**Background**

People who sew at home cut patterns from cloth laid out on a table. They need bent-handle tailor's scissors: two long blades crossing on a pivot, with a loop for the thumb and a longer one for the fingers. The product is a low-priced household article sold through general shops, so cost matters a great deal. We expect to sell 200,000 a year.

**Goals**

- Cut cleanly from heel to tip, in thin lining and in denim, with at least 100 mm of cutting edge.
- Lift the cloth as little as possible from the table.
- Close lightly: no more than 8 N at the loops with nothing between the blades.
- Stay at any opening the hand leaves them at, and keep cutting without the user ever adjusting the pivot.
- Be comfortable through an hour of cutting, with no hard edge against the fingers.

**Constraints**

- Shut, no more than 270 mm long and 95 mm wide, to fit the shop's pack and a sewing drawer.
- Mass no more than 140 g.
- Clear thumb opening at least 22 x 18 mm. Clear finger opening at least 55 mm long, and 16 mm wide at its middle.
- A usual squeeze is 50 N. Each loop must take a full squeeze of 150 N without a permanent bend.
- Used indoors, with damp hands and near a steam iron. It must not rust. The user may put a drop of oil on the pivot now and then.

---

**What the hand and the cloth ask**

The loop centres can sit about 80 mm from the pivot. A 50 N squeeze then gives 50 x 80 / 20 = 200 N on cloth 20 mm ahead of the pivot, and 32 N at a tip 126 mm away. The worst load is a full squeeze on something hard at the heel of the edge, 16 mm out: 150 x 80 / 16 = 750 N. The pivot carries that plus the hand, about 900 N.

Long blades part under load, so the edges must also be pressed sideways against each other, and that pressure must not make closing heavy.

**Dividing up the length**

I give the blades 126.5 mm ahead of the pivot, with 112 mm of edge. The whole is 245 mm long. Using the full 270 mm for longer blades would drop the force at the tip from 0.63 to 0.53 of the hand's, for reach that nobody asked for.

**Lifting the hand off the table**

With the thumb on top, the thumb blade passes under the cloth. Straight, symmetrical handles would put the finger loop 35 mm below that blade's back. I crank the thumb shank by about 40 degrees and set both loops higher, which cuts this to 16 mm. Raising the finger loop by another 16 mm would clear the table only when shut, since a 20 degree opening drops it by about 26 mm. The 16 mm stays open until the buyer has answered the question at the end. The loops lie side by side within 85 mm.

**Steel where it cuts, plastic where it is held**

All-steel scissors are the old answer. A 6 mm square steel ring round both loops has some 260 mm of centre line and weighs 260 x 36 x 0.0078 = 73 g, half the mass allowed. So the blades are flat steel with tangs, and the loops are polypropylene moulded over them, lined with a soft elastomer (TPE).

Each tang forks round the front of its loop, with one prong behind the side that the hand presses on. The finger prong runs on past the stop, under the fingers. It is 3.6 mm wide there, so 150 N at its very end, 16 mm out, gives 2,400 / (2.8 x 3.6² / 6) = 400 MPa, which hardened steel bears easily. Ahead of the stops the prongs' outer edges stay bare, a few millimetres outside the plastic, which gives wide steel in a narrow handle.

**Bowed blades that touch in two places**

Flat blades would rub along their whole faces and part at the tips. I bow each one by 0.4 mm, from a ride 10 mm behind the pivot to the tip. The pair then bears only at the ride and where the edges cross. A 70 N pull at the pivot presses the edges together with 70 x 10 / (10 + distance): 29 N at the heel and 5 N at the tips.

The blades are 2.8 mm thick. At 2 mm they would have (2 / 2.8)³ = 36% of the stiffness. About 25 N would close the same bow as far, leaving under 2 N at the tips.

The material is 420 stainless at about 55 HRC, which holds an edge and resists damp. A 30 degree bevel thins the blade, but a 30 degree wedge run right out would roll and nick. So the edge ends in a facet 0.6 mm high at 60 degrees to the inner face. It is less keen and lasts longer.

**Keeping 70 N without a user's screwdriver**

A plain rivet would be cheapest. But the free blades close by only about 0.13 mm at the pivot under 70 N, so an error of 0.05 mm in the rivet's length would shift the pull by 27 N, and wear would soon slacken it.

I use a dished spring washer instead, 0.25 mm thick with a 0.45 mm dish, squeezed by 0.2 mm. Its force curve is flat: I estimate 62 N at 0.15 mm of squeeze and 76 N at 0.3 mm. It sits under the head of a stainless post, whose 3.9 mm journal sets the squeeze.

A screw from the far side clamps the finger blade against the journal's shoulder, so it can be driven tight without touching the tension. At 0.8 Nm it pulls about 0.8 / (0.2 x 0.003) = 1,300 N. The thumb blade swings on the 6.4 mm journal in a 6.5 mm hole. At 900 N the bearing pressure is 900 / (5.6 x 2.8) = 57 MPa. Two flats key the spring washer to the post, so the rubbing falls on a nylon washer.

**Where the blades stop**

Two plastic lugs meet between the loops when the edges have crossed by 1 mm at the tips. Because of the draft they first touch on about 2 x 6 mm. At up to 180 N that is 15 MPa, half of what polypropylene yields at. Opening is left to the hand; nothing meets before 130 degrees.

**Made 200,000 times a year**

- **Blades:** blanked from strip. The bow strains the surface by only 1.4 / 5,800 = 0.024%, which a cold press would not set, so the blades harden shut in the bowing die. The inner face, bevel and facet are ground afterwards. The blank stands at least 0.6 mm beyond the edge over most of its length, so grinding removes the sheared rim.
- **Handles:** injection moulded over the tangs, parted at mid-thickness, with 1.5 degrees of draft. Plastic runs through a 4.5 mm hole in each tang and locks it. The thumb handle's thick heel is cored from below to avoid sinks.
- **Liners:** a second shot into the loops, with a 0.5 mm land at the seam so that there is no feather edge.
- **Post:** cold headed, then drilled and tapped.
- **Spring washer:** pressed from soft 420 strip, because its ribs would crack hard strip, then hardened.
- **Bought:** the nylon washer, 6.5 x 12 x 0.5 mm, and an M3 x 5 truss-head screw with a locking patch.

**Putting it together**

1. Mould each handle over its finished blade, then its liner.
2. Lay the thumb half on the finger half and oil the ride.
3. Add the nylon washer, then the spring washer, hollow side down.
4. Push the post through both and turn it until its flats enter the finger blade.
5. Drive the screw tight.
6. Check closing force, bow and tip crossing. Change the shim or trim the lugs where needed.

**Check against the brief**

- **Cutting edge, 100 mm:** met, 112 mm.
- **Clean cut in lining and denim:** to be tested. It depends on the blades keeping their bow through hardening and grinding.
- **Little lift:** met only in part. With the loops beyond the table's edge, the lower blade lies flat. In the middle of a table the finger loop touches first, and the blade's back stands about 9 mm up at the pivot when shut, more when open. Whether that will do is for the buyer to say.
- **Closing force, 8 N:** to be tested. With oil and friction of 0.15, ride, tips and nylon give 0.15 x (65 x 10 + 5.1 x 126 + 70 x 5.8) / 80 = 3.2 N. Quite dry, friction may double, which gives 6.4 N. A spring washer of 0.3 mm strip with the same dish would pull with 100 N and miss the target when dry, at about 9 N. The thinner strip leaves the tips about 5 N, with which the cut must be tested.
- **Holds its opening, no adjustment:** the same friction should hold it. Hold and wear are to be tested.
- **Comfort:** the liners flare toward both faces; an hour's cutting is to be tested. The bare steel edges between the loops are still drawn square, and curled fingertips can reach them, so they must be rounded or covered before release.
- **Size:** met, 245 x 85 mm.
- **Mass:** met, about 120 g.
- **Openings:** met. The thumb's is about 25 x 21 mm; the fingers' is about 65 mm long and 18 mm wide at its middle.
- **150 N on each loop:** to be tested. Spread over the fingers, as a hand's squeeze is, I estimate 10 MPa in the plastic, against the 30 MPa at which polypropylene yields. With all of it on the last finger, a small spot of plastic at the end of the finger tang would yield. That finger alone doesn't squeeze so hard, but the brief doesn't say that the load is spread, so this stays open. The tang must run on further round the loop's end, or the plastic there must grow thicker, which makes the loop less slim.
- **Rust:** every metal piece is stainless; steam and damp are to be tested. A drop of oil on the pivot harms neither steel nor nylon.
- **Low price:** not costed. The spring washer, with its two press tools, is the piece to watch.

To the buyer: will you accept cloth lifted 9 mm or more in the middle of a table, or shall we try loops 16 mm higher, which would clear the table only when shut?

design.py (build123d, millimetres) builds the pieces and their assembly, and ends with product, the parts list, where each made piece names the folder of its shop programs. Its other words: bodies: what moves as one, the first standing still; joins: how the copies of a body hold; joints: a tree, each at 0 in the pose drawn; holds_by: the pair that keeps a setting, or hand, or load; lifted: off the floor for this move; flexible: thin and springy; stops: copies that meet at the end of a range; order: each copy with the way it comes from, and how far; show: about six seconds of the product at work; yearly: how many are made in a year; spec: the ratings, loads, sizes and flows of such a product.

FILE: design.py
"""The tips point to +y, the thumb loop lies toward +x.
Sizes run from the pivot's axis, in the plane where the blades meet. A handle has its own origin at its tang's anchor hole."""
import math
from functools import cache
from itertools import accumulate

from build123d import *


# Outlines are rows of x, y and corner radius. side is 1 for the thumb half and -1 for the finger half.
# Blades
BLADE_T = 2.8
HALF_W = 7.7                    # half the width at the pivot
HEEL_X, HEEL_Y, TIP_Y = 7.5, 14.5, 126.5  # where the edge begins and ends; the bevel stops square at the heel
EDGE_CROWN = 1.3                # the edge curves out by this much at its middle
BEVEL = 30                      # the wide bevel, in degrees to the inner face; the finger blade's lies underneath
FACET, FACET_H = 60, 0.6        # the steep, narrow facet that cuts: degrees to the inner face, and height
OVERLAP = 1                     # the edges cross by this much at the tips
EDGE_STOCK = 0.6                # the blank stands so far beyond the edge, so that the bevel takes off its sheared rim
# Each blade is pressed to an arc from the ride, behind the pivot, to the tip, and is drawn free. The spring washer's 70 N
# straighten the shut pair to a gap of 0.4, and press the edges together with 29 N at the heel and 5 N at the tips
RIDE_Y, BOW = -10, 0.4
FRONT = [(HALF_W, HEEL_Y + 0.5, 1.5), (HEEL_X + EDGE_STOCK, HEEL_Y + 1.5, 1.5), (7.1, 71, 1000), (OVERLAP / 2 + EDGE_STOCK, TIP_Y, 0.8)]
THUMB_BACK = [(-1, TIP_Y, 1), (-3.8, 113, 70), (-6.9, 74, 600), (-HALF_W, 20, 500)]
THUMB_SHANK = [(-HALF_W, -15, 3), (5, -32.5, 80), (17.5, -44.5, 6), (20.8, -65, 2)]
THUMB_NECK = [(31.5, -42.5, 6), (8.3, -13.5, 12), (HALF_W, 0, 100)]
FINGER_SHANK = [(-HALF_W, -13, 12), (-4, -24.5, 2)]
FINGER_BACK = [(13, -40.5, 10), (HALF_W, -22, 20), (HALF_W, 30, 500), (7, 82, 450), (4.5, 118.5, 27), (0.9, TIP_Y, 1)]
# Each tang forks round the front of its loop. One prong backs the side that the hand presses on: the thumb's ends
# in the stop lug, the finger's runs on through it under all the fingers
THUMB_TANG = [(25.5, -73, 1.2), (25, -61, 15), (29.5, -51, 6), (36, -49.8, 8), (41.5, -51.5, 1.5), (42.5, -47.5, 1.5)]
FINGER_TANG = [(-13.5, -40, 1.5), (-11, -43, 1.5), (-5.5, -39.5, 7), (4.7, -43.3, 12), (11, -77, 60), (16.3, -93.5, 1.7),
               (19.9, -92.3, 1.7), (14.8, -77, 4), (18, -70.5, 3)]
ANCHOR_D, THUMB_ANCHOR, FINGER_ANCHOR = 4.5, (26, -47), (-2.5, -34.5)  # the plastic runs through this hole
BLADES = {1: (FRONT + THUMB_BACK + THUMB_SHANK + THUMB_TANG + THUMB_NECK, THUMB_ANCHOR),
          -1: ([(-x, y, r) for x, y, r in FRONT[::-1]] + FINGER_SHANK + FINGER_TANG + FINGER_BACK, FINGER_ANCHOR)}

# Handles: a flat frame, a stop lug, and a raised rim round the loop
DRAFT = 1.5
FRAME_R, LUG_R = 2, 0.6         # edge radii
THUMB_T, FINGER_T = 7.5, 6      # thickness of frame and lug
THUMB_RIM_T, FINGER_RIM_T = 13, 9  # thickness over the rims, which rise on the undersides too
FINGER_MID = -BLADE_T / 2       # the handles' middle planes: the rims' undersides are level
THUMB_MID = FINGER_MID + (THUMB_RIM_T - FINGER_RIM_T) / 2
THUMB_FRAME = [(19, -42, 8), (31.5, -97, 9), (44.5, -95.5, 16), (61, -82.5, 20), (61.5, -63.5, 23), (47, -47.5, 49),
               (32.5, -41, 15)]
FINGER_FRAME = [(-7.5, -19.5, 2.2), (-8, -29.5, 10), (-23.5, -52, 42), (-24, -82.5, 65), (-10, -108, 55), (8.5, -122.5, 16),
                (28.5, -108.5, 14), (23.5, -97, 30), (18, -83, 35), (7.5, -38.5, 3)]
STOP = [(19.8, -67.5, 1), (21.4, -74.3, 1)]  # the face on which the lugs meet
THUMB_LUG = [*STOP, (28.6, -76.2, 1), (25.6, -61, 1)]
FINGER_LUG = [*STOP[::-1], (9.5, -62, 1), (14.5, -86, 0.8), (16.5, -86, 0.8), (17.2, -76.6, 2.5)]
# The thumb handle's thick heel is cored out from below, so that it doesn't sink
POCKET = [(30.3, -82.5, 0.6), (33.2, -94.6, 6.5), (43.7, -93.3, 13), (58.9, -81.4, 17), (59.2, -68, 12), (56.6, -62, 0.7),
          (55, -63, 0.7), (57.3, -68.5, 10), (57.2, -79, 14), (46.5, -88.5, 13), (36.5, -87.5, 10)]
POCKET_WALL = 3

# Loops. Each row: x and y of the seam between liner and rim, x and y of the liner's throat opposite, the rim's width there,
# and the waist: how far the handle bulges into the liner at its middle plane, to key it and to cover the tang
THUMB_LOOP = [(44.5, -54, 43.5, -56.5, 3.8, 0.5), (52, -62, 50, -63, 4, 0.5), (54.5, -73.5, 51.7, -73, 4, 0.5),
              (50, -82, 47.7, -79, 4, 0.5), (39.5, -85, 40, -80.7, 3.6, 0.5), (32, -80.5, 34.5, -77.7, 2.8, 0.5),
              (27.6, -71.5, 30.7, -70.5, 2, 0.5), (26.8, -62, 31, -63, 2.5, 0.5), (29, -54.5, 33.7, -58.3, 3, 0.5),
              (35.5, -51.5, 37.3, -56, 3.6, 0.5)]
FINGER_LOOP = [(-17, -74.5, -13, -73.8, 3, 0.5), (-13.5, -89.5, -9.5, -88, 3, 0.5), (-6, -104.5, -2.5, -101.8, 2.7, 0.5),
               (5, -114, 6.8, -109.5, 2.4, 1), (15.5, -113, 12.8, -109.2, 2.6, 1), (20, -103, 16, -103, 3, 1.8),
               (16, -89, 11.5, -90.5, 2.8, 3.1), (11, -74, 5.5, -75.5, 2.8, 2.6), (7, -57.5, 2.7, -58.7, 2.6, 1),
               (2.5, -45.5, -0.5, -47.8, 2.7, 0.5), (-6, -41.5, -5.7, -45, 2.8, 0.5), (-14.5, -47.5, -11.3, -49.3, 2.8, 0.5),
               (-18, -58.5, -13.8, -59, 3, 0.5)]
LAND = 0.5                      # flat of rim and liner on each side of their seam
FLARE = [(0, 0), (0.3, 0.05), (0.6, 0.24), (0.85, 0.58), (1, 1)]  # the liner's section: share of height, share of width
CROWN = [(0, 0), (0.3, 0.015), (0.58, 0.07), (0.8, 0.27), (0.94, 0.62), (1, 1)]  # the rim's section, likewise
HANDLES = {1: (THUMB_FRAME, THUMB_LUG, THUMB_LOOP, THUMB_T, THUMB_RIM_T, THUMB_MID),
           -1: (FINGER_FRAME, FINGER_LUG, FINGER_LOOP, FINGER_T, FINGER_RIM_T, FINGER_MID)}

# Pivot. The screw clamps the finger blade against the post's shoulder, so these three move as one. The thumb blade
# swings on the journal, whose length sets the spring washer's squeeze and whose two flats key that washer
HEAD_D, HEAD_RIM, DOME_H, HEAD_R = 9.2, 0.8, 1.8, 0.2
HOLE_D, PLAY = 6.5, 0.1         # the thumb blade's ground hole, which runs on the journal
POST_AF = 5.6                   # over the journal's flats
SPIGOT_D, SPIGOT_AF, SPIGOT_L = 5.4, 4.8, 2.4  # it ends inside the finger blade; its flats hold the post against the driver
KEY_PLAY = 0.15                 # of the spigot in the finger blade's punched hole, until it is clamped
THREAD_D, THREAD_PITCH, THREAD_L, DRILL_L = 3, 0.5, 5.5, 7  # ISO metric M3
SPRING_D = 11.6
RIBS, RIB_R, RIB_H, RIB_SLANT, RIB_START_D = 36, 0.6, 0.1, 20, 9.7
SPRING_T, SPRING_DISH, SPRING_SEAT_D, SPRING_BORE, SPRING_AF = 0.25, 0.45, 7.2, 6.8, 5.7
# The spring washer's dish is 1.8 x its thickness, so its force hardly changes with tolerance or wear: 70 N at this squeeze,
# 62 N at 0.15 and 76 N at 0.3. It is drawn free: into the nylon by the squeeze, and into the head by what the free blades give
SQUEEZE, PIVOT_GAP = 0.2, 0.09  # the gap is what that force leaves between the blades at the pivot
NYLON_D, NYLON_T = 12, 0.5      # a shim, wider than the spring washer's rim
SCREW_L, SCREW_HEAD_D, SCREW_HEAD_H, SCREW_RIM = 5, 6.9, 1.9, 0.3  # JIS B 1111 truss head, M3
RECESS_L, RECESS_W, RECESS_H = 2.8, 0.8, 1.2  # the screw's cross recess, as two plain slots

POST_D = HOLE_D - PLAY
KEY_D, KEY_AF = SPIGOT_D + KEY_PLAY, SPIGOT_AF + KEY_PLAY
JOURNAL_L = round(PIVOT_GAP + BLADE_T + NYLON_T + SPRING_T + SPRING_DISH - SQUEEZE, 1)
POST_L = JOURNAL_L + SPIGOT_L
LIE = Location((0, 0, 5.1), (-1.05, 0.25, 0))
UP, BACK = LIE.z_axis.direction, -LIE.y_axis.direction
HAND = 150                      # newtons of a hand's full squeeze on each loop
OPEN = 130                      # degrees at which the thumb handle meets the finger blade's back


def outline(rows):
    """A face with a straight side between each two rows, and rounded corners."""
    with BuildSketch() as sketch:
        Polygon([row[:2] for row in rows], align=None)
        for x, y, radius in rows:
            if radius:
                fillet(sketch.vertices().sort_by_distance((x, y))[0], radius)
    return sketch.face()


def flatted(diameter, across, angle=0):
    """A circle with two flats, which face x, or the way that angle turns them to."""
    with BuildSketch() as sketch:
        Circle(diameter / 2)
        Rectangle(across, 2 * diameter, rotation=angle, mode=Mode.INTERSECT)
    return sketch.face()


def bow_height(y):
    """How far a blade's inner face lies back from the plane where the blades meet."""
    return 4 * BOW * (y - RIDE_Y) * (TIP_Y - y) / (TIP_Y - RIDE_Y) ** 2


def cutting_edge(side):
    """The edge from heel to tip, on the bowed inner face."""
    heel, tip = Vector(HEEL_X, HEEL_Y), Vector(OVERLAP / 2, TIP_Y)
    with BuildLine() as line:
        ThreePointArc([(side * p.X, p.Y, side * bow_height(p.Y)) for p in (heel, (heel + tip) / 2 + (EDGE_CROWN, 0), tip)])
    return line.edge()


def bowed(side, inner, outer):
    """A wide plate between two heights over a blade's inner face: flat behind the ride, bowed ahead of it."""
    reach = TIP_Y + 10
    with BuildPart() as part:
        with BuildSketch(Plane.YZ):
            with BuildLine():
                a, b = (ThreePointArc([(y, side * (bow_height(y) + h)) for y in (RIDE_Y, TIP_Y / 2, reach)]) for h in (inner, outer))
                Polyline(a @ 0, (-reach, side * inner), (-reach, side * outer), b @ 0)
                Line(a @ 1, b @ 1)
            make_face()
        extrude(amount=reach / 2, both=True)
    return part.part


@cache
def blade(side):
    rows, anchor_hole = BLADES[side]
    edge = cutting_edge(side)
    facet_w = FACET_H / math.tan(math.radians(FACET))
    bevel_w = facet_w + BLADE_T / math.tan(math.radians(BEVEL))
    with BuildPart() as part:
        add(bowed(side, 0, BLADE_T))
        # Outline and holes
        with BuildSketch():
            add(outline(rows))
            with Locations(anchor_hole):
                Circle(ANCHOR_D / 2, mode=Mode.SUBTRACT)
            if side > 0:
                Circle(HOLE_D / 2, mode=Mode.SUBTRACT)
            else:
                add(flatted(KEY_D, KEY_AF), mode=Mode.SUBTRACT)
        extrude(amount=2 * BLADE_T, both=True, mode=Mode.INTERSECT)
        # Cutting facet and bevel, run along the edge and out past the tip
        with BuildSketch(Plane(edge @ 0, x_dir=(edge % 0).cross(Vector(0, 0, side)), z_dir=-(edge % 0))):
            Polygon((facet_w, -FACET_H), (bevel_w, -FACET_H), (bevel_w, FACET_H + BLADE_T), (-bevel_w, FACET_H + BLADE_T),
                    (-facet_w, FACET_H), align=None)
        revolve(axis=Axis(edge.arc_center, edge.normal()), revolution_arc=10, mode=Mode.SUBTRACT)
    return part.part


def loop_section(loop, z, throat=0.0, rim=0.0, waist=0.0, out=0.0):
    """A smooth closed curve at height z: the seam, moved a share of the way to the throat, across the rim or to the waist, then out by so many mm."""
    seam, points = [], []
    for x, y, throat_x, throat_y, rim_w, waist_w in [*loop, loop[0]]:
        inward = Vector(throat_x - x, throat_y - y)
        seam.append(Vector(x, y, z))
        points.append(seam[-1] + inward * throat - inward.normalized() * (rim * rim_w - waist * waist_w + out))
    steps = [0, *accumulate((b - a).length for a, b in zip(seam, seam[1:]))]
    start = (points[1] - points[-2]) / (steps[1] + steps[-1] - steps[-2])
    return Face(Wire([Edge.make_spline(points, [start, start], parameters=steps, scale=False)]))


def lofted(sections):
    """A loft upward from z = 0, with its mirror image below."""
    with BuildPart() as part:
        loft(sections)
        mirror(about=Plane.XY)
    return part.part


def seat(loop, thick):
    """The room that the liner takes in the handle, opening and all."""
    return lofted([loop_section(loop, 0, waist=1), loop_section(loop, thick / 2)])


def opening(loop, thick):
    """The finger hole, which flares from its throat toward both faces."""
    return lofted([loop_section(loop, h * thick / 2, throat=1 - f, out=-LAND * f) for h, f in FLARE])


def drafted(rows, height):
    """An outline raised from z = 0, with draft."""
    with BuildPart() as part:
        extrude(outline(rows), height, dir=(0, 0, 1))
        draft(part.faces().sort_by(Axis.Z)[1:-1], Plane.XY, DRAFT)
    return part.part


def slab(rows, thick, radius):
    """A plate about z = 0, with draft and rounded edges."""
    with BuildPart() as part:
        add(drafted(rows, thick / 2))
        fillet(part.faces().sort_by(Axis.Z)[-1].edges(), radius)
        mirror(about=Plane.XY)
    return part.part


def handle_body(side):
    """A handle's outer shape, before the tang's room and the heel's pocket are taken out."""
    frame, lug, loop, thick, rim_t, mid = HANDLES[side]
    with BuildPart() as part:
        add(slab(frame, thick, FRAME_R))
        add(slab(lug, thick, LUG_R))
        add(lofted([loop_section(loop, h * rim_t / 2, rim=1 - f, out=LAND * f) for h, f in CROWN]))
        add(seat(loop, rim_t), mode=Mode.SUBTRACT)
    return Pos(0, 0, mid) * part.part


def heel_pocket():
    return Pos(0, 0, THUMB_MID + THUMB_T / 2 - POCKET_WALL - THUMB_RIM_T) * drafted(POCKET, THUMB_RIM_T)


def anchor(side):
    """Where a handle is locked to its blade."""
    return Pos(*BLADES[side][1])


def handle(side):
    with BuildPart() as part:
        with Locations(anchor(side).inverse()):
            add(handle_body(side))
            add(blade(side), mode=Mode.SUBTRACT)
            if side > 0:
                add(heel_pocket(), mode=Mode.SUBTRACT)
    return part.part


def liner(side):
    _, _, loop, _, thick, mid = HANDLES[side]
    with BuildPart() as part:
        with Locations((0, 0, mid)):
            add(seat(loop, thick))
            add(opening(loop, thick), mode=Mode.SUBTRACT)
    return part.part


def make_thumb_blade():
    return blade(1)


def make_finger_blade():
    return blade(-1)


def make_thumb_handle():
    return handle(1)


def make_finger_handle():
    return handle(-1)


def make_thumb_liner():
    return liner(1)


def make_finger_liner():
    return liner(-1)


def post_section():
    """Half of the post as it is headed, with x as the radius: the domed head stands on y = 0."""
    spigot, journal, head, top = SPIGOT_D / 2, POST_D / 2, HEAD_D / 2, HEAD_RIM + DOME_H
    with BuildSketch() as sketch:
        with BuildLine():
            Polyline((head, HEAD_RIM), (head, 0), (journal, 0), (journal, -JOURNAL_L), (spigot, -JOURNAL_L), (spigot, -POST_L),
                     (0, -POST_L), (0, top))
            TangentArc((0, top), (head, HEAD_RIM), tangent=(1, 0))
        make_face()
        fillet([v for v in sketch.vertices() if v.X > 1 and abs(v.Y + JOURNAL_L) > 1], HEAD_R)
    return sketch.face()


def make_pivot_post():
    end = Plane.XY.offset(-POST_L)
    with BuildPart() as part:
        with BuildSketch(Plane.XZ):
            add(post_section())
        revolve(axis=Axis.Z)
        # The spigot's flats face x. The journal's face y, so that its round sides take the cutting force
        for across, angle, length in ((SPIGOT_AF, 0, SPIGOT_L), (POST_AF, 90, POST_L)):
            with BuildSketch(end):
                Circle(HEAD_D / 2)
                Rectangle(across, HEAD_D, rotation=angle, mode=Mode.SUBTRACT)
            extrude(amount=length, mode=Mode.SUBTRACT)
        # Blind tapped hole
        for diameter, depth in ((THREAD_D - THREAD_PITCH, DRILL_L), (THREAD_D, THREAD_L)):
            with BuildSketch(end):
                Circle(diameter / 2)
            extrude(amount=depth, mode=Mode.SUBTRACT)
    return part.part


def ribbed_cone(lift, start_d):
    """All that lies under a face of the spring washer, with its slanted ribs from about that diameter out past the rim.
    lift is 0 for the underside, and the strip's thickness for the top."""
    flat, rim, run = SPRING_SEAT_D / 2, SPRING_D / 2, (SPRING_D - start_d) / 2
    way = Vector(1, -math.tan(math.radians(RIB_SLANT)), -SPRING_DISH / (rim - flat))
    rib = Solid.make_cylinder(RIB_R, (run + 0.5) * way.length, Plane(Vector(rim, 0, lift + RIB_H - RIB_R) - way * run, z_dir=way))
    with BuildPart() as part:
        with BuildSketch(Plane.XZ):
            Polygon((0, -rim), (SPRING_D, -rim), (SPRING_D, lift), (rim, lift), (flat, lift + SPRING_DISH), (0, lift + SPRING_DISH), align=None)
        revolve(axis=Axis.Z)
        with PolarLocations(0, RIBS):
            add(rib)
    return part.part


def make_spring_washer():
    """A dished washer that stands on its rim, with ribs pressed up where it shows round the dome, clear of the head.
    It is formed soft and hardened after."""
    with BuildPart() as part:
        with BuildSketch():
            Circle(SPRING_D / 2)
            add(flatted(SPRING_BORE, SPRING_AF, 90), mode=Mode.SUBTRACT)
        extrude(amount=SPRING_D / 2)
        add(ribbed_cone(SPRING_T, RIB_START_D), mode=Mode.INTERSECT)
        add(ribbed_cone(0, RIB_START_D + SPRING_T), mode=Mode.SUBTRACT)
    return part.part


def make_bearing_washer():
    with BuildPart() as part:
        with BuildSketch():
            Circle(NYLON_D / 2)
            Circle(HOLE_D / 2, mode=Mode.SUBTRACT)
        extrude(amount=NYLON_T)
    return part.part


def make_pivot_screw():
    head, shank = SCREW_HEAD_D / 2, THREAD_D / 2
    with BuildPart() as part:
        with BuildSketch(Plane.XZ):
            with BuildLine():
                Polyline((head, SCREW_RIM), (head, 0), (shank, 0), (shank, -SCREW_L), (0, -SCREW_L), (0, SCREW_HEAD_H))
                TangentArc((0, SCREW_HEAD_H), (head, SCREW_RIM), tangent=(1, 0))
            make_face()
        revolve(axis=Axis.Z)
        with BuildSketch(Plane.XY.offset(SCREW_HEAD_H)):
            Rectangle(RECESS_L, RECESS_W)
            Rectangle(RECESS_W, RECESS_L)
        extrude(amount=-RECESS_H, mode=Mode.SUBTRACT)
    return part.part


if __name__ == "__main__":
    shoulder, shim = -bow_height(0), bow_height(0) + BLADE_T
    assembly = Compound(children=[
        LIE * make_finger_blade(),  # Finger blade-1
        LIE * anchor(-1) * make_finger_handle(),  # Finger handle-1
        LIE * make_finger_liner(),  # Finger liner-1
        LIE * make_thumb_blade(),  # Thumb blade-1
        LIE * anchor(1) * make_thumb_handle(),  # Thumb handle-1
        LIE * make_thumb_liner(),  # Thumb liner-1
        LIE * Location((0, 0, shim + NYLON_T - SQUEEZE)) * make_spring_washer(),  # Spring washer-1
        LIE * Location((0, 0, shim)) * make_bearing_washer(),  # Bearing washer-1
        LIE * Location((0, 0, shoulder + JOURNAL_L)) * make_pivot_post(),  # Pivot post-1
        LIE * Location((0, 0, shoulder - BLADE_T), (180, 0, 0)) * make_pivot_screw(),  # Pivot screw-1
    ])

product = {
    "name": "Tailor's scissors",
    "yearly": 200000,
    "pieces": {
        "Finger blade": {"folder": "finger_blade", "material": "stainless steel 420", "finish": "stainless steel"},
        "Thumb blade": {"folder": "thumb_blade", "material": "stainless steel 420", "finish": "stainless steel"},
        "Finger handle": {"folder": "finger_handle", "material": "PP", "finish": "#f6f4ea plastic"},
        "Thumb handle": {"folder": "thumb_handle", "material": "PP", "finish": "#f6f4ea plastic"},
        "Finger liner": {"folder": "finger_liner", "material": "TPE", "finish": "#75706b plastic"},
        "Thumb liner": {"folder": "thumb_liner", "material": "TPE", "finish": "#75706b plastic"},
        "Pivot post": {"folder": "pivot_post", "material": "stainless steel 304", "finish": "polished stainless steel"},
        "Spring washer": {"folder": "spring_washer", "material": "stainless steel 420", "finish": "polished stainless steel", "flexible": True},
        "Bearing washer": {"bought": f"nylon shim washer {HOLE_D} x {NYLON_D} x {NYLON_T}", "material": "PA6", "finish": "white plastic"},
        "Pivot screw": {"bought": f"truss-head screw JIS B 1111 M{THREAD_D}x{SCREW_L} A2 with locking patch", "material": "stainless steel 304",
                        "finish": "stainless steel",
                        "threads": [{"male": True, "d": THREAD_D, "pitch": THREAD_PITCH, "from": [0, 0, 0], "to": [0, 0, -SCREW_L]}]},
    },
    # The spring washer is keyed to the post. Its ribbed rim grips the nylon, which slides on the thumb blade.
    "bodies": {"finger half": ["Finger blade-1", "Finger handle-1", "Finger liner-1", "Pivot post-1", "Pivot screw-1",
                               "Spring washer-1", "Bearing washer-1"],
               "thumb half": ["Thumb blade-1", "Thumb handle-1", "Thumb liner-1"]},
    "joins": [["Finger handle-1", "Finger blade-1", "overmould"], ["Finger liner-1", "Finger handle-1", "overmould"],
              ["Thumb handle-1", "Thumb blade-1", "overmould"], ["Thumb liner-1", "Thumb handle-1", "overmould"]],
    # The scissors are picked up to cut. The spring washer presses the blades together, and their friction holds any opening.
    "joints": [{"name": "open", "type": "hinge", "on": "finger half", "moves": "thumb half", "at": LIE.position, "axis": UP,
                "range": [0, OPEN], "lifted": True, "holds_by": ["Thumb blade-1", "Finger blade-1"]}],
    "stops": [{"joint": "open", "at": 0, "between": ["Thumb handle-1", "Finger handle-1"]},
              {"joint": "open", "at": OPEN, "between": ["Thumb handle-1", "Finger blade-1"]}],
    # Handles and liners are moulded in place and never slide on
    "order": [
        {"put": ["Finger blade-1"]},
        {"put": ["Finger handle-1"], "from": BACK, "travel": 60},
        {"put": ["Finger liner-1"], "from": -UP, "travel": 15},
        {"group": "thumb half", "steps": [{"put": ["Thumb blade-1"]},
                                          {"put": ["Thumb handle-1"], "from": BACK, "travel": 60},
                                          {"put": ["Thumb liner-1"], "from": -UP, "travel": 15}]},
        {"put": ["@thumb half"], "from": UP, "travel": 20},
        {"put": ["Bearing washer-1"], "from": UP, "travel": 10},
        {"put": ["Spring washer-1"], "from": UP, "travel": 10},
        {"put": ["Pivot post-1"], "from": UP, "travel": 15},
        {"put": ["Pivot screw-1"], "from": -UP, "travel": 12},
    ],

    "spec": {"size": [245, 85, None], "grams": 120,
             "loads": [{"joint": "open", "newtons": HAND},
                       {"on": "Finger handle-1", "newtons": HAND, "way": [1, 0, 0], "at": (LIE * Pos(12, -84, FINGER_MID)).position},
                       {"on": "Thumb handle-1", "newtons": HAND, "way": [-1, 0, 0], "at": (LIE * Pos(28, -70, THUMB_MID)).position}]},

    "show": [{"move": {"open": 65}, "seconds": 1.5}, {"move": {"open": 0}, "seconds": 1.1}, {"move": {"open": 35}, "seconds": 0.9},
             {"move": {"open": 0}, "seconds": 0.8}, {"move": {"open": 35}, "seconds": 0.9}, {"move": {"open": 0}, "seconds": 0.8}],
}
